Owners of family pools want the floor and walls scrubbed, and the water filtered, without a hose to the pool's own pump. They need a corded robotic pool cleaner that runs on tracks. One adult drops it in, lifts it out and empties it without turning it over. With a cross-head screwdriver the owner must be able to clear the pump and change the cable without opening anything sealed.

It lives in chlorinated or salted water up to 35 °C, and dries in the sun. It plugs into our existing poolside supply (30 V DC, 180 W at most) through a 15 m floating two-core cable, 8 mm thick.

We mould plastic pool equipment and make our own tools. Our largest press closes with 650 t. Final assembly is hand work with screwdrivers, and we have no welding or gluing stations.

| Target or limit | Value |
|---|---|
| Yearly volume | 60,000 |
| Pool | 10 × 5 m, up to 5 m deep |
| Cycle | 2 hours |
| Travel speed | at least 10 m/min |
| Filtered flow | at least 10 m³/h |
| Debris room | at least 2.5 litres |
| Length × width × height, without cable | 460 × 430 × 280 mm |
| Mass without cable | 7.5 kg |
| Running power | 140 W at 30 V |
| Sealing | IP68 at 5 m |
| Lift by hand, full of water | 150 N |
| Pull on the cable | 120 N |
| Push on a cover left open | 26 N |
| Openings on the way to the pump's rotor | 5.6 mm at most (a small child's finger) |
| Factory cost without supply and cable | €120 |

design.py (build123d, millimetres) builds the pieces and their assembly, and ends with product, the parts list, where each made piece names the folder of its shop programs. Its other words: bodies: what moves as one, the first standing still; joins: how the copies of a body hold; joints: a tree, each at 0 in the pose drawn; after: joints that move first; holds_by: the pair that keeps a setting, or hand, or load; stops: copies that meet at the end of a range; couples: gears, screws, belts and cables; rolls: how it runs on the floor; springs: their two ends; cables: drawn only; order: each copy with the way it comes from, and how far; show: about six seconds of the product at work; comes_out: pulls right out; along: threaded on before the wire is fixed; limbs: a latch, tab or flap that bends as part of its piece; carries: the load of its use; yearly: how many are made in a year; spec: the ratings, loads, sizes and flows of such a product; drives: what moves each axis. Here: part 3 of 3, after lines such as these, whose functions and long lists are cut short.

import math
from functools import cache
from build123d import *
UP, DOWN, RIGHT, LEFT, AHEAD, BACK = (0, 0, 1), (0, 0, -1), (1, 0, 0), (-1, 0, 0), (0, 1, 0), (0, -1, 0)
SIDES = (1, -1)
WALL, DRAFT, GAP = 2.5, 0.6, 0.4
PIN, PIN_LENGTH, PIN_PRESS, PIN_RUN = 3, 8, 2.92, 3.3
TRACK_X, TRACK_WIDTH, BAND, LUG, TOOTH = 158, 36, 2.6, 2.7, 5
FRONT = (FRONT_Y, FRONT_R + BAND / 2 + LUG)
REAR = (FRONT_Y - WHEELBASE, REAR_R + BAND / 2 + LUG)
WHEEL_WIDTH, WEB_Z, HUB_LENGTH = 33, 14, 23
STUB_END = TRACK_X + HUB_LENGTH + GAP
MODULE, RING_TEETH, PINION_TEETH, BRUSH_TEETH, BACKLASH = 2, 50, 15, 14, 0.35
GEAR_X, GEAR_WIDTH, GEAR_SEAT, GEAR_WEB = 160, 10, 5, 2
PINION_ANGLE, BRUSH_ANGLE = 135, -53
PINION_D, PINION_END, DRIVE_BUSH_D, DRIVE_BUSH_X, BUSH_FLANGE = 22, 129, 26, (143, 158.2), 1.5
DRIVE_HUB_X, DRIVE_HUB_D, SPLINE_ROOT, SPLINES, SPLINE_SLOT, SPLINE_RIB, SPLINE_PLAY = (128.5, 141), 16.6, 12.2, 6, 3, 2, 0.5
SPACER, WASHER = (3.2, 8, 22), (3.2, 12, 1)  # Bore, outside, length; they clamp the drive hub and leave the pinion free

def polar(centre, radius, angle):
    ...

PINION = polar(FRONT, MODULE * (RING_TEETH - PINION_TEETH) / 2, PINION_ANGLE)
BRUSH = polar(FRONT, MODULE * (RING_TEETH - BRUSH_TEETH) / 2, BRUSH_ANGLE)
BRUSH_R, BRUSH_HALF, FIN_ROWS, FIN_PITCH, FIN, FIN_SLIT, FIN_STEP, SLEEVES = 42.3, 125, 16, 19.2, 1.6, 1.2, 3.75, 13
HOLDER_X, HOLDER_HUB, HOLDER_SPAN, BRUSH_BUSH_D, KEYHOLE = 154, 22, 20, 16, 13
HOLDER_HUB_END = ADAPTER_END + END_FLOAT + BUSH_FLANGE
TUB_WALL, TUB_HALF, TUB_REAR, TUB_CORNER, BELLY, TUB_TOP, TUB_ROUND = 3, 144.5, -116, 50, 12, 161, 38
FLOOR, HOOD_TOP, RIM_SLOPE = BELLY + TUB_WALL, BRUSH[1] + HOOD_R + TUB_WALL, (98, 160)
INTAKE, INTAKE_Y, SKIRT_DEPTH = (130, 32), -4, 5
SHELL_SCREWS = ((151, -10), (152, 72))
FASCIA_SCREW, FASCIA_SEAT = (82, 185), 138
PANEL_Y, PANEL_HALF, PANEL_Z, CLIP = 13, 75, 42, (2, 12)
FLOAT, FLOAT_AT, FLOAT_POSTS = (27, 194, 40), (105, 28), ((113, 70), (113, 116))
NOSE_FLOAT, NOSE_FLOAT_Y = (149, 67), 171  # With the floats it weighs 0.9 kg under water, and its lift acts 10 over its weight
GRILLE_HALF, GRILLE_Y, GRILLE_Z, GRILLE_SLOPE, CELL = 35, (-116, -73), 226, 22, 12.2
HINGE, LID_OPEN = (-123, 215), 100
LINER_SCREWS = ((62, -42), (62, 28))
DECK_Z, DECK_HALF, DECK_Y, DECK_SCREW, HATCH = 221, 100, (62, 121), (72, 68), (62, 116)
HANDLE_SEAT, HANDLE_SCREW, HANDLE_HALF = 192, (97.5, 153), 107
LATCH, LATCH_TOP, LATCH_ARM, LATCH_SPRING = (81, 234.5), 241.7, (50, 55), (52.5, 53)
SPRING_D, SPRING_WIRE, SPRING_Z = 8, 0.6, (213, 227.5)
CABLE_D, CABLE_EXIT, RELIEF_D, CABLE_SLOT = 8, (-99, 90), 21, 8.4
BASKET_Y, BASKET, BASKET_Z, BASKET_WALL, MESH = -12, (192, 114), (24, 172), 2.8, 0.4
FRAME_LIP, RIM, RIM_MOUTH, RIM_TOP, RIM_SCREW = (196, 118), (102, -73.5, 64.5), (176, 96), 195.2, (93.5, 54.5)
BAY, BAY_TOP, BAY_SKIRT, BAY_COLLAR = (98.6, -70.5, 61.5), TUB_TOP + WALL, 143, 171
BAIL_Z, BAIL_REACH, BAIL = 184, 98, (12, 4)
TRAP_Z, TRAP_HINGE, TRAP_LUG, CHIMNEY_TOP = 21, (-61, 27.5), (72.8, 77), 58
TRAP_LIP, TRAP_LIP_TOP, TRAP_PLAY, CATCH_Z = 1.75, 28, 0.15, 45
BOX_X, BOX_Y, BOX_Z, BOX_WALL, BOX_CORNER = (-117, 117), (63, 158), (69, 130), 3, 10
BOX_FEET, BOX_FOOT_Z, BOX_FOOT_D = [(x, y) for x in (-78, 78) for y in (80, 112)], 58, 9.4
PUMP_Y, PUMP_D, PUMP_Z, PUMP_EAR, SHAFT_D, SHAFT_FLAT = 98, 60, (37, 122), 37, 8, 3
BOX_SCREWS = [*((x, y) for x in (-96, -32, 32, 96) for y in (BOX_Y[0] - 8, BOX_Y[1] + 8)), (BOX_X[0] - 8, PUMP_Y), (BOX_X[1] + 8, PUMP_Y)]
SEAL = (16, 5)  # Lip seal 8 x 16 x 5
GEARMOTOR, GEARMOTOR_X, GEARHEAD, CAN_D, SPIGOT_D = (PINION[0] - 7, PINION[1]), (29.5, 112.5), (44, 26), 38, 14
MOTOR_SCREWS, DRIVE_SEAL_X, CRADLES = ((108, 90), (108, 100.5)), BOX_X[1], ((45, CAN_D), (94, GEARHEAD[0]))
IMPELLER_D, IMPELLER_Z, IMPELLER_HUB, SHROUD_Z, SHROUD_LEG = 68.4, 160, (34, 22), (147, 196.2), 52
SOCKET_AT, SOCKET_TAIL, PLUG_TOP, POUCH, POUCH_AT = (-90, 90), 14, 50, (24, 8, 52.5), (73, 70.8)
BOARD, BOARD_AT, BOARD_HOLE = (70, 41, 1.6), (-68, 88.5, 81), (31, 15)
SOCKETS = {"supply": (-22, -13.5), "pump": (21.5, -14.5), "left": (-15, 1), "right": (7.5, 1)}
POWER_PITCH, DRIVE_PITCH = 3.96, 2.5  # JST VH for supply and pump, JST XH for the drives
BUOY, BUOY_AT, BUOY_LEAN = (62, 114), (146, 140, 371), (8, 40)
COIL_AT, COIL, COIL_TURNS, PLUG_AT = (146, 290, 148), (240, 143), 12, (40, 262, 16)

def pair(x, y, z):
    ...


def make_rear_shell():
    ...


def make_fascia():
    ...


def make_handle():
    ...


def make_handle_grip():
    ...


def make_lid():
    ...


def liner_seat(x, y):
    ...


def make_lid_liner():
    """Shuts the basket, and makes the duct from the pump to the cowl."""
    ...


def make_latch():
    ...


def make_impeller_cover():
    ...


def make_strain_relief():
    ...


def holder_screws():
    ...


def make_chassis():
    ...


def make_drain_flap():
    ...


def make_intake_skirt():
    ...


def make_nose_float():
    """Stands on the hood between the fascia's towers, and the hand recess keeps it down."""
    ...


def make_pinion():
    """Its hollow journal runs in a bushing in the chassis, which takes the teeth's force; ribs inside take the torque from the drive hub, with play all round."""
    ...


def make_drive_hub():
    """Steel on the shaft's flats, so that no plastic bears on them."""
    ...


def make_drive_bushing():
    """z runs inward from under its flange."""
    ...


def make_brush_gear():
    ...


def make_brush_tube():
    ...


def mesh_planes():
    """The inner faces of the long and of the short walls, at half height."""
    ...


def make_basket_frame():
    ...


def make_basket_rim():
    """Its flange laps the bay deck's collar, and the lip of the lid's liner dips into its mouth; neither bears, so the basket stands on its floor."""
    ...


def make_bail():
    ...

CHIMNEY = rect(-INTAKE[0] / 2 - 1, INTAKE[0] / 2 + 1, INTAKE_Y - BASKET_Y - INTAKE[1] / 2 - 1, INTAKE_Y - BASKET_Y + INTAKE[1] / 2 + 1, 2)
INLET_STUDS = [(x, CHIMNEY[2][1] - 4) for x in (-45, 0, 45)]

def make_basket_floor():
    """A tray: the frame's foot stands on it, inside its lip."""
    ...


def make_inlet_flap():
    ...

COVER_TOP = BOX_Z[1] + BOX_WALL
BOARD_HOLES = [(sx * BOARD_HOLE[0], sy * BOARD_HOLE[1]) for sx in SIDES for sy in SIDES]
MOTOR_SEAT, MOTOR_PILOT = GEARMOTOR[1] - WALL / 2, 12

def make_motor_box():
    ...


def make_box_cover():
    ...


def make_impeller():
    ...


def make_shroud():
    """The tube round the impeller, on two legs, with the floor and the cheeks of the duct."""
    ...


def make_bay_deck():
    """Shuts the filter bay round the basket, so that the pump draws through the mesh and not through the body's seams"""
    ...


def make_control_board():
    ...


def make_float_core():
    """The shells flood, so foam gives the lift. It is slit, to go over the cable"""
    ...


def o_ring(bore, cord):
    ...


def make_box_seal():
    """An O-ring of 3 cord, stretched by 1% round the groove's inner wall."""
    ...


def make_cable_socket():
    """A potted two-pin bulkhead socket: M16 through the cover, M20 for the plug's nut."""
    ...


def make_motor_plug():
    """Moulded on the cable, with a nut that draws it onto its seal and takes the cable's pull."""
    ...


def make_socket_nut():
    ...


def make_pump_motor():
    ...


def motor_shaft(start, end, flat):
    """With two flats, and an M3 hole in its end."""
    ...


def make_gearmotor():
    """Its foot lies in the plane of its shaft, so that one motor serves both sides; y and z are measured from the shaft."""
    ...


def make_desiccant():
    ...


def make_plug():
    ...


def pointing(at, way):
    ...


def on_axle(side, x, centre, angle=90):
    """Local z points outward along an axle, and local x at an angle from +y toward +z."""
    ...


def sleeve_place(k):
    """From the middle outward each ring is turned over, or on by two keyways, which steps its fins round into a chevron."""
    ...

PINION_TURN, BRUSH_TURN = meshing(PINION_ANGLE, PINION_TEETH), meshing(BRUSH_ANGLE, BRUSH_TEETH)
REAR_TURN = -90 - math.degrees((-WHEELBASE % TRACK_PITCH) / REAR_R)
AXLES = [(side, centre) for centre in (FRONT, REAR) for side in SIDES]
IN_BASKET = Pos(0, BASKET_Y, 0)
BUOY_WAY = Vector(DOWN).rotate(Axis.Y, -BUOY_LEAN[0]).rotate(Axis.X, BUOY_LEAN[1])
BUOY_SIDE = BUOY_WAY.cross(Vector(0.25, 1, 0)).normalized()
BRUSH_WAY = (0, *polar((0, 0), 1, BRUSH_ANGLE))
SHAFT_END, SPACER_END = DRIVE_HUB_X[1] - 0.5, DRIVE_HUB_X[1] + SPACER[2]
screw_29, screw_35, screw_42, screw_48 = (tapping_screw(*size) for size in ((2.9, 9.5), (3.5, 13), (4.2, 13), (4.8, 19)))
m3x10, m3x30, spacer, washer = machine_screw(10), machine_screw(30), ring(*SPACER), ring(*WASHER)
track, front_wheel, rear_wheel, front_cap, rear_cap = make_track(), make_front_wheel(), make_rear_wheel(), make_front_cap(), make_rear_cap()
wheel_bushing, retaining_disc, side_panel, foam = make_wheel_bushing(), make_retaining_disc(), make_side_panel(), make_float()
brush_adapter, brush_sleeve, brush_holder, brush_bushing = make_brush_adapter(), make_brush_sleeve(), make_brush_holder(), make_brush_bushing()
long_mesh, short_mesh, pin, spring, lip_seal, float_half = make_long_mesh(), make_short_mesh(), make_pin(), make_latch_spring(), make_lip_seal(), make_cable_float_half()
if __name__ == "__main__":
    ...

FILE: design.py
    gearmotor, drive_shaft = make_gearmotor(), motor_shaft(DRIVE_SEAL_X - 24.9, SHAFT_END, SHAFT_END - DRIVE_HUB_X[0])
    drive_hub, drive_bushing, pinion = make_drive_hub(), make_drive_bushing(), make_pinion()
    assembly = Compound(children=[
        Pos() * make_chassis(),  # Chassis-1
        Pos() * make_drain_flap(),  # Drain flap-1
        Pos() * make_intake_skirt(),  # Intake skirt-1
        *[Pos(0, PANEL_Y, 0) * Rot(0, 0, turn) * side_panel for turn in (0, 180)],  # Side panel
        *[Pos(0, FLOAT_AT[1], BAY_TOP) * Rot(0, 0, turn) * Pos(FLOAT_AT[0], 0) * foam for turn in (0, 180)],  # Float
        Pos(0, NOSE_FLOAT_Y, HOOD_TOP) * make_nose_float(),  # Nose float-1
        # Shell, fascia and handle
        Pos() * make_rear_shell(),  # Rear shell-1
        *[pointing(at, DOWN) * screw_35 for x, y in SHELL_SCREWS for at in pair(x, y, TUB_TOP - TUB_WALL)],  # Shell screw
        Pos() * make_fascia(),  # Fascia-1
        *[pointing(at, DOWN) * screw_35 for at in pair(*FASCIA_SCREW, FASCIA_SEAT - WALL)],  # Fascia screw
        Pos() * make_handle(),  # Handle-1
        Pos() * make_handle_grip(),  # Handle grip-1
        *[pointing(at, DOWN) * screw_35 for at in pair(*HANDLE_SCREW, HANDLE_SEAT - WALL)],  # Handle screw
        Pos() * make_impeller_cover(),  # Impeller cover-1
        *[Pos(*at) * screw_35 for at in pair(*DECK_SCREW, DECK_Z + WALL)],  # Deck screw
        Pos(*CABLE_EXIT, DECK_Z + WALL) * make_strain_relief(),  # Strain relief-1
        # Lid
        Pos() * make_lid(),  # Lid-1
        Pos() * make_lid_liner(),  # Lid liner-1
        *[pointing(at, DOWN) * screw_29 for x, y in LINER_SCREWS for at in pair(x, y, liner_seat(x, y) - WALL)],  # Liner screw
        Pos() * make_latch(),  # Latch-1
        *[on_axle(side, LATCH_ARM[0] + 4 - PIN_LENGTH, LATCH) * pin for side in SIDES],  # Latch pin
        *[Pos(*at) * spring for at in pair(*LATCH_SPRING, SPRING_Z[0])],  # Latch spring
        # Basket
        IN_BASKET * make_basket_frame(),  # Basket frame-1
        *[IN_BASKET * Location(plane) * long_mesh for plane in mesh_planes()[:2]],  # Long mesh
        *[IN_BASKET * Location(plane) * short_mesh for plane in mesh_planes()[2:]],  # Short mesh
        IN_BASKET * make_basket_rim(),  # Basket rim-1
        *[IN_BASKET * Pos(*at) * screw_29 for s in SIDES for at in pair(RIM_SCREW[0], s * RIM_SCREW[1], BASKET_Z[1] + WALL)],  # Rim screw
        IN_BASKET * make_bail(),  # Bail-1
        *[IN_BASKET * pointing((0, s * (RIM_MOUTH[1] / 2 + 3 + BAIL[1] - PIN_LENGTH), BAIL_Z), (0, s, 0)) * pin for s in SIDES],  # Bail pin
        IN_BASKET * make_basket_floor(),  # Basket floor-1
        *[IN_BASKET * on_axle(side, TRAP_LUG[1] + GAP + 4 - PIN_LENGTH, TRAP_HINGE) * pin for side in SIDES],  # Floor pin
        IN_BASKET * make_inlet_flap(),  # Inlet flap-1
        # Tracks and wheels, right then left
        *[Pos(side * (TRACK_X + TRACK_WIDTH / 2), 0, 0) * track for side in SIDES],  # Track
        *[on_axle(side, TRACK_X, FRONT) * front_wheel for side in SIDES],  # Front wheel
        *[on_axle(side, TRACK_X, REAR, REAR_TURN) * rear_wheel for side in SIDES],  # Rear wheel
        *[on_axle(side, TRACK_X + WHEEL_WIDTH, FRONT) * front_cap for side in SIDES],  # Front cap
        *[on_axle(side, TRACK_X + WHEEL_WIDTH, REAR) * rear_cap for side in SIDES],  # Rear cap
        *[on_axle(side, TRACK_X - 1.5, centre, 0) * wheel_bushing for side, centre in AXLES],  # Wheel bushing
        *[on_axle(side, STUB_END, centre) * retaining_disc for side, centre in AXLES],  # Retaining disc
        *[on_axle(side, STUB_END + WALL, centre) * screw_48 for side, centre in AXLES],  # Wheel screw
        # Brush
        *[sleeve_place(k - SLEEVES // 2) * brush_sleeve for k in range(SLEEVES)],  # Brush sleeve
        on_axle(1, 0, BRUSH, BRUSH_TURN) * make_brush_tube(),  # Brush tube-1
        *[on_axle(side, 0, BRUSH, BRUSH_TURN) * brush_adapter for side in SIDES],  # Brush adapter
        on_axle(1, GEAR_X, BRUSH, BRUSH_TURN) * make_brush_gear(),  # Brush gear-1
        on_axle(1, GEAR_X + GEAR_SEAT + GEAR_WEB, BRUSH) * screw_35,  # Gear screw-1
        *[on_axle(side, HOLDER_X, BRUSH, BRUSH_ANGLE + 90 * side) * brush_holder for side in SIDES],  # Brush holder
        *[on_axle(side, HOLDER_HUB_END, BRUSH) * brush_bushing for side in SIDES],  # Brush bushing
        *[on_axle(side, HOLDER_X + WALL, at) * screw_35 for side in SIDES for at in holder_screws()],  # Holder screw
        # Motor unit
        Pos() * make_motor_box(),  # Motor box-1
        *[pointing((*at, BOX_FOOT_Z - WALL), DOWN) * screw_42 for at in BOX_FEET],  # Foot screw
        Pos(0, 0, BOX_Z[1] - 1.15) * make_box_seal(),  # Box seal-1
        Pos() * make_box_cover(),  # Box cover-1
        *[Pos(*at, COVER_TOP) * screw_35 for at in BOX_SCREWS],  # Cover screw
        Pos(*SOCKET_AT, COVER_TOP) * make_cable_socket(),  # Cable socket-1
        Pos(*SOCKET_AT, COVER_TOP - 0.575) * o_ring(16, 1.5),  # Socket seal-1
        Pos(*SOCKET_AT, BOX_Z[1] - 5) * Rot(0, 0, 30) * make_socket_nut(),  # Socket nut-1
        Pos(*BOARD_AT) * make_control_board(),  # Control board-1
        *[Pos(*BOARD_AT) * Pos(*at, BOARD[2]) * screw_29 for at in BOARD_HOLES],  # Board screw
        Pos(*POUCH_AT, BOX_Z[0] + BOX_WALL) * make_desiccant(),  # Desiccant-1
        *[Pos(0, *PINION) * Rot(0, turn, 0) * gearmotor for turn in (0, 180)],  # Gearmotor
        *[on_axle(side, 0, PINION, PINION_TURN) * drive_shaft for side in SIDES],  # Gearmotor shaft
        *[Pos(*at) * screw_35 for x, y in MOTOR_SCREWS for at in pair(x, y, MOTOR_SEAT + WALL)],  # Gearmotor screw
        *[on_axle(side, DRIVE_SEAL_X + k * SEAL[1], PINION) * lip_seal for k in range(2) for side in SIDES],  # Drive seal
        *[on_axle(side, DRIVE_HUB_X[0], PINION, PINION_TURN) * drive_hub for side in SIDES],  # Drive hub
        *[on_axle(-side, -DRIVE_BUSH_X[1], PINION) * drive_bushing for side in SIDES],  # Drive bushing
        *[on_axle(side, GEAR_X, PINION, PINION_TURN) * pinion for side in SIDES],  # Pinion
        *[on_axle(side, DRIVE_HUB_X[1], PINION) * spacer for side in SIDES],  # Pinion spacer
        *[on_axle(side, SPACER_END, PINION) * washer for side in SIDES],  # Pinion washer
        *[on_axle(side, SPACER_END + WASHER[2], PINION) * m3x30 for side in SIDES],  # Pinion screw
        Pos(0, PUMP_Y, 0) * make_pump_motor(),  # Pump motor-1
        Pos(0, PUMP_Y, 0) * motor_shaft(PUMP_Z[1] - 29.9, IMPELLER_Z + 19, 7),  # Pump shaft-1
        *[pointing(at, DOWN) * screw_42 for at in pair(PUMP_EAR, PUMP_Y, PUMP_Z[1] - WALL)],  # Pump screw
        *[Pos(0, PUMP_Y, PUMP_Z[1] + 4 + k * SEAL[1]) * lip_seal for k in range(2)],  # Pump seal
        Pos(0, PUMP_Y, IMPELLER_Z) * make_impeller(),  # Impeller-1
        Pos(0, PUMP_Y, IMPELLER_Z + 22) * m3x10,  # Impeller screw-1
        Pos() * make_bay_deck(),  # Bay deck-1
        Pos() * make_shroud(),  # Shroud-1
        *[Pos(*at) * screw_35 for at in pair(SHROUD_LEG, PUMP_Y, SHROUD_Z[0] + WALL)],  # Shroud screw
        # On the cable
        Pos(*SOCKET_AT, COVER_TOP) * make_motor_plug(),  # Motor plug-1
        *[Location(Plane(BUOY_AT, x_dir=BUOY_WAY.cross(BUOY_SIDE * s), z_dir=BUOY_SIDE * s)) * float_half for s in SIDES],  # Cable float half
        Location(Plane(BUOY_AT, x_dir=BUOY_SIDE, z_dir=BUOY_WAY)) * make_float_core(),  # Float core-1
        pointing(PLUG_AT, LEFT) * make_plug(),  # Plug-1
    ])


# ---------------------------------------------------------------- product

def made(name, material, finish, **more):
    return {name: {"folder": name.lower().replace(" ", "_"), "material": material, "finish": finish, **more}}


def bought(what, *names, **more):
    return {name: {"bought": what, **more} for name in names}


def copies(name, count):
    return [f"{name}-{k + 1}" for k in range(count)]


def put(what, way=None, travel=30, **more):
    return {"put": [what] if isinstance(what, str) else what, **({"from": list(way), "travel": travel} if way else {}), **more}


def both_sides(name, travel=45, count=2, per=1):
    """Copies that come from the right, and copies that come from the left."""
    return [put([c for k, c in enumerate(copies(name, count)) if k // per % 2 == half], way, travel) for half, way in enumerate((RIGHT, LEFT))]


def hinge(name, on, at, axis, **more):
    return {"name": name, "type": "hinge", "on": on, "moves": name, "at": list(at), "axis": list(axis), **more}


def thread(male, d, pitch, start, end):
    return {"male": male, "d": d, "pitch": pitch, "from": list(start), "to": list(end)}


def tapped(start, end):
    return thread(False, 3, 0.5, start, end)


def patch_screw(length, *names):
    return bought(f"pan head screw M3 x {length}, A4, with locking patch (ISO 7045, DIN 267-28)", *names, finish="stainless steel", material="stainless steel 316",
                  threads=[thread(True, 3, 0.5, (0, 0, 0), (0, 0, -length))])


def lead(d, finish, *points):
    return {"d": d, "finish": finish, "through": [[on[0] if on else "chassis", [round(v, 1) for v in at], [round(v, 3) for v in Vector(way).normalized()]] for at, way, *on in points]}


def twin(d, colours, apart, *points):
    """Two leads side by side; apart leads from their middle to the first, at each point."""
    return [lead(d, colour, *((Vector(at) + Vector(gap) * s, way) for (at, way), gap in zip(points, apart))) for s, colour in zip(SIDES, colours)]


def coil():
    """Turns side by side, four across and three deep, tied at the top and spreading toward the sides."""
    points = []
    for k in range(8 * COIL_TURNS - 3):
        turn, angle = (k + 3) // 8, math.radians(135 + 45 * k)
        row, place = divmod(turn % COIL_TURNS, 4)
        inset = (place if row % 2 == 0 else 3 - place) * 8.6 + row % 2 * 3
        a, b = COIL[0] - 2.2 * inset, COIL[1] - inset
        square = 1 + 0.28 * abs(math.sin(2 * angle)) * (math.sin(angle) < 0)
        points.append(((COIL_AT[0] + a * square * math.cos(angle), COIL_AT[1] + 9 * (1 - row), COIL_AT[2] + b * square * math.sin(angle)), (-a * math.sin(angle), 0, b * math.cos(angle))))
    return points


NAVY, WHITE, CHARCOAL, GREY, PALE, BLACK = "#14213d plastic", "#e4e7ee plastic", "#22252e plastic", "#6d7480 plastic", "#c9cdd4 plastic", "black plastic"
GEARMOTOR_NAME = "DC gear motor 24 V 18 W, 50:1, 93 rpm, 1.2 N m, foot mounted, offset 8 mm stainless shaft with two flats"
PUMP_NAME = "DC motor 24 V 70 W, 2800 rpm, 0.24 N m, ball bearings, 110 C thermal cut-out, 8 mm stainless shaft with two flats"
LATCH_OPEN, BASKET_OUT, FLAP_OPEN, CATCH_OPEN = 11, 200, 60, 7
HANDS, MOTOR_LEADS = (("right", 1), ("left", 2)), ("red plastic", "black plastic")
PLUGS = {name: Vector(BOARD_AT) + (*at, 16) for name, at in SOCKETS.items()}
ACROSS, ALONG, OVER = Vector(RIGHT) * 1.3, Vector(AHEAD) * 1.3, Vector(UP) * 1.3
PINS = Vector(RIGHT) * POWER_PITCH / 2
FLOAT_ENDS = [Vector(BUOY_AT) + BUOY_WAY * (s * BUOY[1] / 2) for s in (-1, 1)]

product = {
    "name": "Tracked robotic pool cleaner",
    "yearly": 60000,
    "pieces": {
        **made("Chassis", "ABS", CHARCOAL), **made("Side panel", "ABS", CHARCOAL),
        **made("Drain flap", "rubber EPDM", "#2e3138 rubber"), **made("Intake skirt", "rubber EPDM", "black rubber"),
        **made("Float", "foam", BLACK), **made("Nose float", "foam", BLACK),
        **made("Rear shell", "ASA", NAVY), **made("Fascia", "ASA", NAVY), **made("Handle", "ASA", WHITE), **made("Handle grip", "ASA", CHARCOAL),
        **made("Impeller cover", "ASA", NAVY), **made("Strain relief", "rubber EPDM", "black rubber"),
        **made("Lid", "ASA", WHITE), **made("Lid liner", "ABS", PALE), **made("Latch", "acetal (POM)", GREY),
        **made("Latch spring", "stainless steel 316", "stainless steel"),
        **made("Basket frame", "PP", BLACK), **made("Long mesh", "fabric", "#d8d8d2 fabric"), **made("Short mesh", "fabric", "#d8d8d2 fabric"),
        **made("Basket rim", "PP", WHITE), **made("Bail", "PP", WHITE), **made("Basket floor", "PP", BLACK), **made("Inlet flap", "rubber EPDM", "black rubber"),
        **made("Track", "TPU", "#737a86 rubber"), **made("Front wheel", "acetal (POM)", GREY), **made("Rear wheel", "acetal (POM)", GREY),
        **made("Front cap", "ASA", PALE), **made("Rear cap", "ASA", PALE),
        **made("Wheel bushing", "HDPE", WHITE), **made("Retaining disc", "HDPE", WHITE),
        **made("Brush sleeve", "TPE", "#b9bec6 rubber"), **made("Brush tube", "PVC", GREY), **made("Brush adapter", "acetal (POM)", PALE),
        **made("Brush gear", "acetal (POM)", WHITE), **made("Brush holder", "acetal (POM)", CHARCOAL), **made("Brush bushing", "HDPE", WHITE), **made("Pinion", "acetal (POM)", WHITE),
        **made("Motor box", "PP-GF30", BLACK), **made("Box cover", "PP-GF30", BLACK), **made("Drive hub", "sintered stainless steel", "stainless steel"), **made("Drive bushing", "HDPE", WHITE),
        **made("Impeller", "PP-GF30", BLACK), **made("Shroud", "PP", BLACK), **made("Bay deck", "ABS", CHARCOAL), **made("Control board", "FR4", "green"),
        **made("Cable float half", "PP", "#1b2f7a plastic"), **made("Float core", "foam", BLACK),
        **bought("TAPPING 2.9x9.5", "Liner screw", "Rim screw", "Board screw", finish="stainless steel", material="stainless steel 316"),
        **bought("TAPPING 3.5x13", "Shell screw", "Fascia screw", "Handle screw", "Deck screw", "Gear screw", "Holder screw", "Cover screw", "Shroud screw", "Gearmotor screw", finish="stainless steel", material="stainless steel 316"),
        **bought("TAPPING 4.2x13", "Foot screw", "Pump screw", finish="stainless steel", material="stainless steel 316"),
        **bought("TAPPING 4.8x19", "Wheel screw", finish="stainless steel", material="stainless steel 316"),
        **patch_screw(10, "Impeller screw"), **patch_screw(30, "Pinion screw"),
        **bought("grooved pin ISO 8745 3 x 8, A4", "Latch pin", "Bail pin", "Floor pin", finish="stainless steel", material="stainless steel 316", grams=0.45),
        **bought("round spacer 3.2 x 8 x 22, A4", "Pinion spacer", finish="stainless steel", material="stainless steel 316", grams=7.4),
        **bought("mudguard washer 3.2 x 12 x 1, A4", "Pinion washer", finish="stainless steel", material="stainless steel 316", grams=0.8),
        **bought("ORING 16x1.5", "Socket seal", material="rubber EPDM"),
        **bought("two-pin keyed bulkhead socket 30 V 10 A, potted, IP68, M16 x 1.5", "Cable socket", finish=BLACK, material="PA6", grams=10,
                 threads=[thread(True, 16, 1.5, (0, 0, 0), (0, 0, -10)), thread(True, 20, 1, (0, 0, 20), (0, 0, 12))]),
        **bought("two-pin keyed cable plug 30 V 10 A with seal and M20 x 1 nut, IP68", "Motor plug", finish=BLACK, material="PA6", grams=16, threads=[thread(False, 20, 1, (0, 0, 12), (0, 0, 20))]),
        **bought("lock nut M16 x 1.5, 22 across flats, 5 thick", "Socket nut", finish=BLACK, material="PA6", grams=1.3, threads=[thread(False, 16, 1.5, (0, 0, 0), (0, 0, 5))]),
        **bought("O-ring 200 x 3 EPDM", "Box seal", finish="black rubber", material="rubber EPDM", grams=6),
        **bought("lip seal 8 x 16 x 5 NBR, stainless spring", "Drive seal", "Pump seal", finish="black rubber", material="rubber NBR", grams=1.5),
        **bought("silica gel pouch 10 g", "Desiccant", finish="white plastic", material="fabric", grams=10),
        **bought(GEARMOTOR_NAME, "Gearmotor", finish="zinc steel", material="steel", grams=560),
        **bought(GEARMOTOR_NAME, "Gearmotor shaft", finish="stainless steel", material="stainless steel 316", grams=25,
                 threads=[tapped((0, 0, SHAFT_END), (0, 0, SHAFT_END - 10))]),
        **bought(PUMP_NAME, "Pump motor", finish="zinc steel", material="steel", grams=1050),
        **bought(PUMP_NAME, "Pump shaft", finish="stainless steel", material="stainless steel 316", grams=35,
                 threads=[tapped((0, 0, IMPELLER_Z + 19), (0, 0, IMPELLER_Z + 9))]),
        **bought("two-pin keyed cable plug 30 V 8 A IP68", "Plug", finish=BLACK, material="PA6", grams=35),
    },
    "bodies": {
        "chassis": ["Chassis-1"],
        **{f"{name} drive": [f"{piece}-{k}" for piece in ("Gearmotor shaft", "Drive hub", "Pinion", "Pinion spacer", "Pinion washer", "Pinion screw")] for name, k in HANDS},
        "right front wheel": ["Front wheel-1", "Front cap-1"], "left front wheel": ["Front wheel-2", "Front cap-2"],
        "right rear wheel": ["Rear wheel-1", "Rear cap-1"], "left rear wheel": ["Rear wheel-2", "Rear cap-2"],
        "brush": [*copies("Brush sleeve", SLEEVES), "Brush tube-1", *copies("Brush adapter", 2), "Brush gear-1", "Gear screw-1"],
        "impeller": ["Pump shaft-1", "Impeller-1", "Impeller screw-1"],
        "lid": ["Lid-1", "Lid liner-1", *copies("Liner screw", 4), *copies("Latch spring", 2)],
        "latch": ["Latch-1", *copies("Latch pin", 2)],
        "basket": ["Basket frame-1", *copies("Long mesh", 2), *copies("Short mesh", 2), "Basket rim-1", *copies("Rim screw", 4)],
        "bail": ["Bail-1", *copies("Bail pin", 2)],
        "basket floor": ["Basket floor-1", "Inlet flap-1", *copies("Floor pin", 2)],
        "cable float": [*copies("Cable float half", 2), "Float core-1"],
    },
    "joins": [
        ["Drain flap-1", "Chassis-1", "snap"], ["Intake skirt-1", "Chassis-1", "snap"], ["Inlet flap-1", "Basket floor-1", "snap"], ["Strain relief-1", "Impeller cover-1", "snap"],
        ["Cable float half-1", "Cable float half-2", "snap"],
        *[[c, "Chassis-1", "snap"] for c in copies("Side panel", 2)],
        *[[f"{end} cap-{k}", f"{end} wheel-{k}", "snap"] for end in ("Front", "Rear") for k in (1, 2)],
        *[[c, "Basket frame-1", "overmould"] for c in copies("Long mesh", 2) + copies("Short mesh", 2)],
        *[[c, piece, "press"] for name, piece in (("Latch pin", "Latch-1"), ("Bail pin", "Bail-1"), ("Floor pin", "Basket floor-1"), ("Pump seal", "Box cover-1")) for c in copies(name, 2)],
        *[[c, "Motor box-1", "press"] for c in copies("Drive seal", 4)],
        *[[c, "Brush tube-1", "press"] for c in copies("Brush sleeve", SLEEVES)],
        *[[c, "Brush tube-1", "press"] for c in copies("Brush adapter", 2)],
    ],
    "joints": [
        *[hinge(f"{name} drive", "chassis", (side * GEAR_X, *PINION), LEFT) for name, side in (("right", 1), ("left", -1))],
        *[hinge(f"{name} {end} wheel", "chassis", (side * TRACK_X, *centre), LEFT) for end, centre in (("front", FRONT), ("rear", REAR)) for name, side in (("right", 1), ("left", -1))],
        hinge("brush", "chassis", (0, *BRUSH), LEFT),
        hinge("impeller", "chassis", (0, PUMP_Y, IMPELLER_Z), UP),
        hinge("lid", "chassis", (0, *HINGE), RIGHT, range=[0, LID_OPEN], after={"latch": LATCH_OPEN}, holds_by=["Latch-1", "Impeller cover-1"]),
        hinge("latch", "lid", (0, *LATCH), RIGHT, range=[0, LATCH_OPEN]),
        {"name": "basket", "type": "slide", "on": "chassis", "moves": "basket", "at": [0, BASKET_Y, BASKET_Z[0]], "axis": list(UP), "range": [0, BASKET_OUT],
         "comes_out": True, "holds_by": "hand", "after": {"lid": LID_OPEN}},
        hinge("cable float", "chassis", BUOY_AT, tuple(BUOY_WAY), slack=True),
        hinge("bail", "basket", (0, BASKET_Y, BAIL_Z), BACK, range=[0, 180], after={"lid": LID_OPEN}, holds_by="hand"),
        hinge("basket floor", "basket", (0, BASKET_Y + TRAP_HINGE[0], TRAP_HINGE[1]), LEFT, range=[0, 90],
              after={"lid": LID_OPEN, "basket": BASKET_OUT, "floor catch": CATCH_OPEN}, holds_by=["Basket floor-1", "Basket frame-1"]),
    ],
    "limbs": [{"name": "floor catch", "of": "Basket floor-1", "box": [[-12, BASKET[1] / 2 - 1.6, TRAP_LIP_TOP + 0.05], [12, BASKET[1] / 2 + 4, 57]],
               "at": [0, BASKET_Y + BASKET[1] / 2, TRAP_LIP_TOP], "axis": list(LEFT), "range": [0, CATCH_OPEN]},
              {"name": "inlet flap", "of": "Inlet flap-1", "box": [[-INTAKE[0], CHIMNEY[0][1] - 3, CHIMNEY_TOP - 0.1], [INTAKE[0], INLET_STUDS[0][1] - 4, CHIMNEY_TOP + 2]],
               "at": [0, BASKET_Y + INLET_STUDS[0][1] - 4, CHIMNEY_TOP + 0.75], "axis": list(LEFT), "range": [0, FLAP_OPEN]}],
    "stops": [
        {"joint": "lid", "at": LID_OPEN, "between": ["Lid liner-1", "Rear shell-1"]},
        {"joint": "latch", "at": 0, "between": ["Latch-1", "Lid-1"]},
        {"joint": "latch", "at": LATCH_OPEN, "between": ["Latch-1", "Lid liner-1"]},
        {"joint": "basket", "at": 0, "between": ["Basket floor-1", "Chassis-1"]},
        *[{"joint": "bail", "at": at, "between": ["Bail-1", "Basket rim-1"]} for at in (0, 180)],
        {"joint": "basket floor", "at": 90, "between": ["Basket floor-1", "Basket frame-1"]},
    ],
    "couples": [
        *[{"follows": f"{name} drive", "drive": f"{name} front wheel", "ratio": RING_TEETH / PINION_TEETH, "between": [f"Pinion-{k}", f"Front wheel-{k}"]} for name, k in HANDS],
        {"follows": "brush", "drive": "right front wheel", "ratio": RING_TEETH / BRUSH_TEETH, "between": ["Brush gear-1", "Front wheel-1"]},
        *[{"follows": f"{name} rear wheel", "drive": f"{name} front wheel", "between": [f"Rear wheel-{k}", f"Front wheel-{k}"], "belt": f"Track-{k}"} for name, k in HANDS],
    ],
    "springs": [{"copy": f"Latch spring-{k + 1}", "from": ["lid", list(at)], "to": ["latch", [*at[:2], SPRING_Z[1]]]} for k, at in enumerate(pair(*LATCH_SPRING, SPRING_Z[0]))],
    "rolls": {"along": list(AHEAD), "wheels": [[f"{name} {end.lower()} wheel", f"{end} wheel-{k}"] for end in ("Front", "Rear") for name, k in HANDS]},
    "drives": [
        # Each track has its own gearmotor: 1.2 N m (3 stalled) through 15 : 50 at 90%. Run opposite ways, they turn it on the spot with 54 N a track, against about 15 N of skid
        *[{"joint": f"{name} front wheel", "by": [f"Gearmotor-{k}", f"Gearmotor shaft-{k}"], "rated": 3.6, "peak": 9, "speed": 168} for name, k in HANDS],
        {"joint": "impeller", "by": ["Pump motor-1", "Pump shaft-1"], "rated": 0.24, "peak": 0.6, "speed": 16800},
    ],
    # Electrics. The poolside supply (30 V DC, 180 W, with the on/off switch that stops everything) is left out: the cable ends at its plug.
    #   +30 V rail, 4.5 A: plug, 15 m floating cable 2 x 1.5 mm2, which drops 1.6 V, motor plug, cable socket, brown and blue leads, J1, slow 6.3 A fuse F1,
    #     suppressor D2, and two hybrid polymer capacitors C1 and C11, each rated 2 A, for the 1.5 A of ripple.
    #   +3.3 V rail, 10 mA: regulator U1 on the board, for the controller U2 and the gyroscope and accelerometer U4.
    #   Gearmotors, 24 V, 0.8 A each: bridges U3 (left, J2) and U5 (right, J4) at 85% duty, red and black leads. Shunts R3 and R10 limit a stall to 2.1 A, and U2 reads them:
    #     it stops a motor that is overloaded for 3 s. No brake and no encoder: U2 steers by U4's heading, and feels a wall by the tilt and the current.
    #   Pump motor, 24 V, 3.7 A: transistor Q1 at 85% duty, started on a ramp, with freewheel diode and a shunt that tells a jam or a dry run, J3, red and black leads,
    #     and its own thermal cut-out. Its leads and the socket's lie in loops, so that they are plugged in with the cover held 110 over the box.
    "cables": [
        lead(CABLE_D, "#1f62d0 rubber", ((*SOCKET_AT, COVER_TOP + PLUG_TOP - 11), UP), ((*SOCKET_AT, COVER_TOP + PLUG_TOP), UP), ((*CABLE_EXIT, DECK_Z - 7), UP), ((*CABLE_EXIT, DECK_Z + 8), UP),
             ((-91, 86, 292), (0.42, -0.12, 1)), ((0, 68, 390), (1, -0.12, 0.7)), ((80, 66, 420), (1, 0.1, 0.1)),
             (FLOAT_ENDS[0] - BUOY_WAY * 2, BUOY_WAY), *((at, BUOY_WAY, "cable float") for at in FLOAT_ENDS), ((150, 222, 302), (-0.25, 1, -0.15)), ((92, 299, 287), (-1, 0.15, -0.15)), *coil(),
             ((PLUG_AT[0] + 30, *PLUG_AT[1:]), LEFT), ((PLUG_AT[0] - 19, *PLUG_AT[1:]), LEFT)),
        lead(2.5, "#3f7d5a plastic", *(((COIL_AT[0] + 6, *polar((COIL_AT[1], COIL_AT[2] + COIL[1] - 14), 24, 90 * k)), (0, *polar((0, 0), 1, 90 * k + 90))) for k in range(5))),  # The coil's tie, given as a cable
        *twin(2.4, ("brown plastic", "blue plastic"), (PINS, *[OVER] * 7, PINS), ((*SOCKET_AT, COVER_TOP - SOCKET_TAIL), DOWN), ((-80, 88, 110), RIGHT), ((-61, 86, 114), RIGHT), ((-51, 96, 117), AHEAD),
              ((-61, 106, 118), LEFT), ((-92, 105, 117), LEFT), ((-110, 87, 111), BACK), ((-100, 76, 108), RIGHT), (PLUGS["supply"], DOWN)),
        *twin(1.8, MOTOR_LEADS, (ALONG, ALONG, ACROSS, ACROSS, OVER), (PLUGS["left"], UP), ((-73, 93, 105), (1, 0.3, 0)), ((-32, 116, 115), (1, 1, 0.1)), ((-17, 136, 110), (0, 0.3, -1)), ((-GEARMOTOR_X[0], 139, 97), LEFT)),
        *twin(1.8, MOTOR_LEADS, (ALONG, ALONG, OVER, OVER, OVER), (PLUGS["right"], UP), ((-50, 101, 108), (1, 1, 0.5)), ((-26, 126, 119), (1, 1, 0)), ((0, 142, 112), (1, 0, -0.4)), ((GEARMOTOR_X[0], 139, 97), RIGHT)),
        *twin(2.2, MOTOR_LEADS, (-PINS, *[-ALONG] * 5, OVER), (PLUGS["pump"], UP), ((-66, 70, 121), LEFT), ((-93, 70, 121), LEFT), ((-102, 70, 112), DOWN), ((-93, 70, 103), RIGHT), ((-58, 80, 103), (1, 0.2, 0)),
              ((*polar((0, PUMP_Y), PUMP_D / 2, 205), 108), (*polar((0, 0), -1, 205), 0))),
    ],

    "order": [
        {"group": "cover", "steps": [
            put("Box cover-1"), put("Pump seal-2", DOWN), put("Pump seal-1", DOWN), put(["Pump motor-1", "Pump shaft-1"], DOWN, 70), put(copies("Pump screw", 2), DOWN, 100),
            put("Socket seal-1", UP), put("Cable socket-1", UP), put("Socket nut-1", DOWN)]},
        {"group": "motor unit", "steps": [
            put("Motor box-1"), put("Control board-1", UP, 60), put(copies("Board screw", 4), UP, 60),
            *[put([f"Gearmotor-{k}", f"Gearmotor shaft-{k}"], path=[[-28 * side, 0, 0], [0, 0, 70]]) for k, side in ((1, 1), (2, -1))], put(copies("Gearmotor screw", 4), UP, 60),
            *[put(f"Drive seal-{k + 1}", (RIGHT, LEFT)[k % 2]) for k in range(4)],
            put("Desiccant-1", UP, 70), put("Box seal-1", UP), put("@cover", UP, 110),
            put(copies("Cover screw", len(BOX_SCREWS)), UP, 60), put("Impeller-1", UP), put("Impeller screw-1", UP)]},
        {"group": "nose", "steps": [
            put("Fascia-1"), put("Handle grip-1", UP, 60), put("Handle-1", UP, 60), put(copies("Handle screw", 2), DOWN, 110)]},
        {"group": "deck", "steps": [put("Impeller cover-1"), put("Strain relief-1", UP)]},
        {"group": "floor", "steps": [put("Basket floor-1"), put("Inlet flap-1", UP)]},
        {"group": "filter", "steps": [
            put(copies("Long mesh", 2) + copies("Short mesh", 2)), put("Basket frame-1", UP, 170), put("@floor", DOWN, 50), *both_sides("Floor pin"),
            put("Basket rim-1", UP), put(copies("Rim screw", 4), UP, 40), put("Bail-1", UP), put("Bail pin-1", AHEAD), put("Bail pin-2", BACK)]},
        {"group": "flap", "steps": [put("Lid-1"), put("Latch-1", AHEAD, 50), *both_sides("Latch pin", 90)]},
        {"group": "top", "steps": [
            put("Rear shell-1"), put("@flap", UP, 60), put(copies("Latch spring", 2), DOWN, 120), put("Lid liner-1", DOWN, 140), put(copies("Liner screw", 4), DOWN, 120)]},
        {"group": "roller", "steps": [put("Brush tube-1"), *[put(c, RIGHT, 260) for c in copies("Brush sleeve", SLEEVES)], *both_sides("Brush adapter")]},
        *[{"group": f"holder {k}", "steps": [put(f"Brush holder-{k}"), put(f"Brush bushing-{k}", way)]} for k, way in ((1, LEFT), (2, RIGHT))],
        put("Chassis-1"), put("Drain flap-1", BACK, 90), put("Intake skirt-1", DOWN),
        put("@motor unit", UP, 140), put(copies("Foot screw", 4), DOWN, 80), *both_sides("Drive hub"), *both_sides("Drive bushing"), *both_sides("Pinion", 55),
        *both_sides("Pinion spacer"), *both_sides("Pinion washer"), *both_sides("Pinion screw", 55),
        put("Bay deck-1", UP, 80), put("Shroud-1", UP, 50), put(copies("Shroud screw", 2), UP, 90), put("Motor plug-1", UP, 60), put([*copies("Float", 2), "Nose float-1"], UP, 80),
        put("@nose", UP, 140), put(copies("Fascia screw", 2), DOWN, 150), put("@deck", UP, 50), put(copies("Deck screw", 2), UP, 40),
        put("@filter", UP, 230), put("@top", path=[[0, 1.5, 0], [0, 0, 140]]), put(copies("Shell screw", 4), DOWN, 180), *both_sides("Side panel"),
        put("@roller", BRUSH_WAY, 110), put("@holder 1", RIGHT, 50), put("@holder 2", LEFT, 50), *both_sides("Holder screw", count=4, per=2),
        put("Brush gear-1", RIGHT), put("Gear screw-1", RIGHT), *both_sides("Wheel bushing", count=4), *both_sides("Front wheel"), *both_sides("Rear wheel"),
        *both_sides("Track"), *both_sides("Retaining disc", count=4), *both_sides("Wheel screw", count=4), *both_sides("Front cap"), *both_sides("Rear cap"),
        put("Cable float half-1", -BUOY_SIDE), put("Float core-1", BUOY_SIDE), put("Cable float half-2", BUOY_SIDE), put("Plug-1", LEFT),
    ],
    "show": [
        {"move": {"roll": 330, "impeller": 2880}, "seconds": 1.7, "steady": True},
        {"move": {"roll": 100, "impeller": 5040}, "seconds": 1.2, "steady": True},
        {"move": {"latch": LATCH_OPEN}, "seconds": 0.3},
        {"move": {"lid": LID_OPEN}, "seconds": 0.9},
        {"move": {"bail": 90, "latch": 0}, "seconds": 0.5},
        {"move": {"basket": BASKET_OUT}, "seconds": 1.1},
    ],
    # Lifted out of the pool, still full of water
    "carries": [{"on": ["Handle grip-1"], "newtons": 150, "way": list(UP)}],
    # The mass is without the cable, and the pressure is the pump's with the mesh blocked
    "spec": {"grams": 6300, "volts": 30, "watts": 140, "ip": 68,
             "flows": [{"of": "water", "bar": 0.1, "in": [0, INTAKE_Y, FLOOR], "out": [0, sum(GRILLE_Y) / 2, GRILLE_Z], "open": {"inlet flap": FLAP_OPEN}}],
             # The stalled drives, a hand that tips the robot by its open lid, and a pull on the cable
             "loads": [*[{"joint": f"{name} drive", "newton_metres": 3} for name, _ in HANDS], {"joint": "lid", "newtons": 26}, {"on": "Motor plug-1", "newtons": 120, "way": list(UP)}]},
}
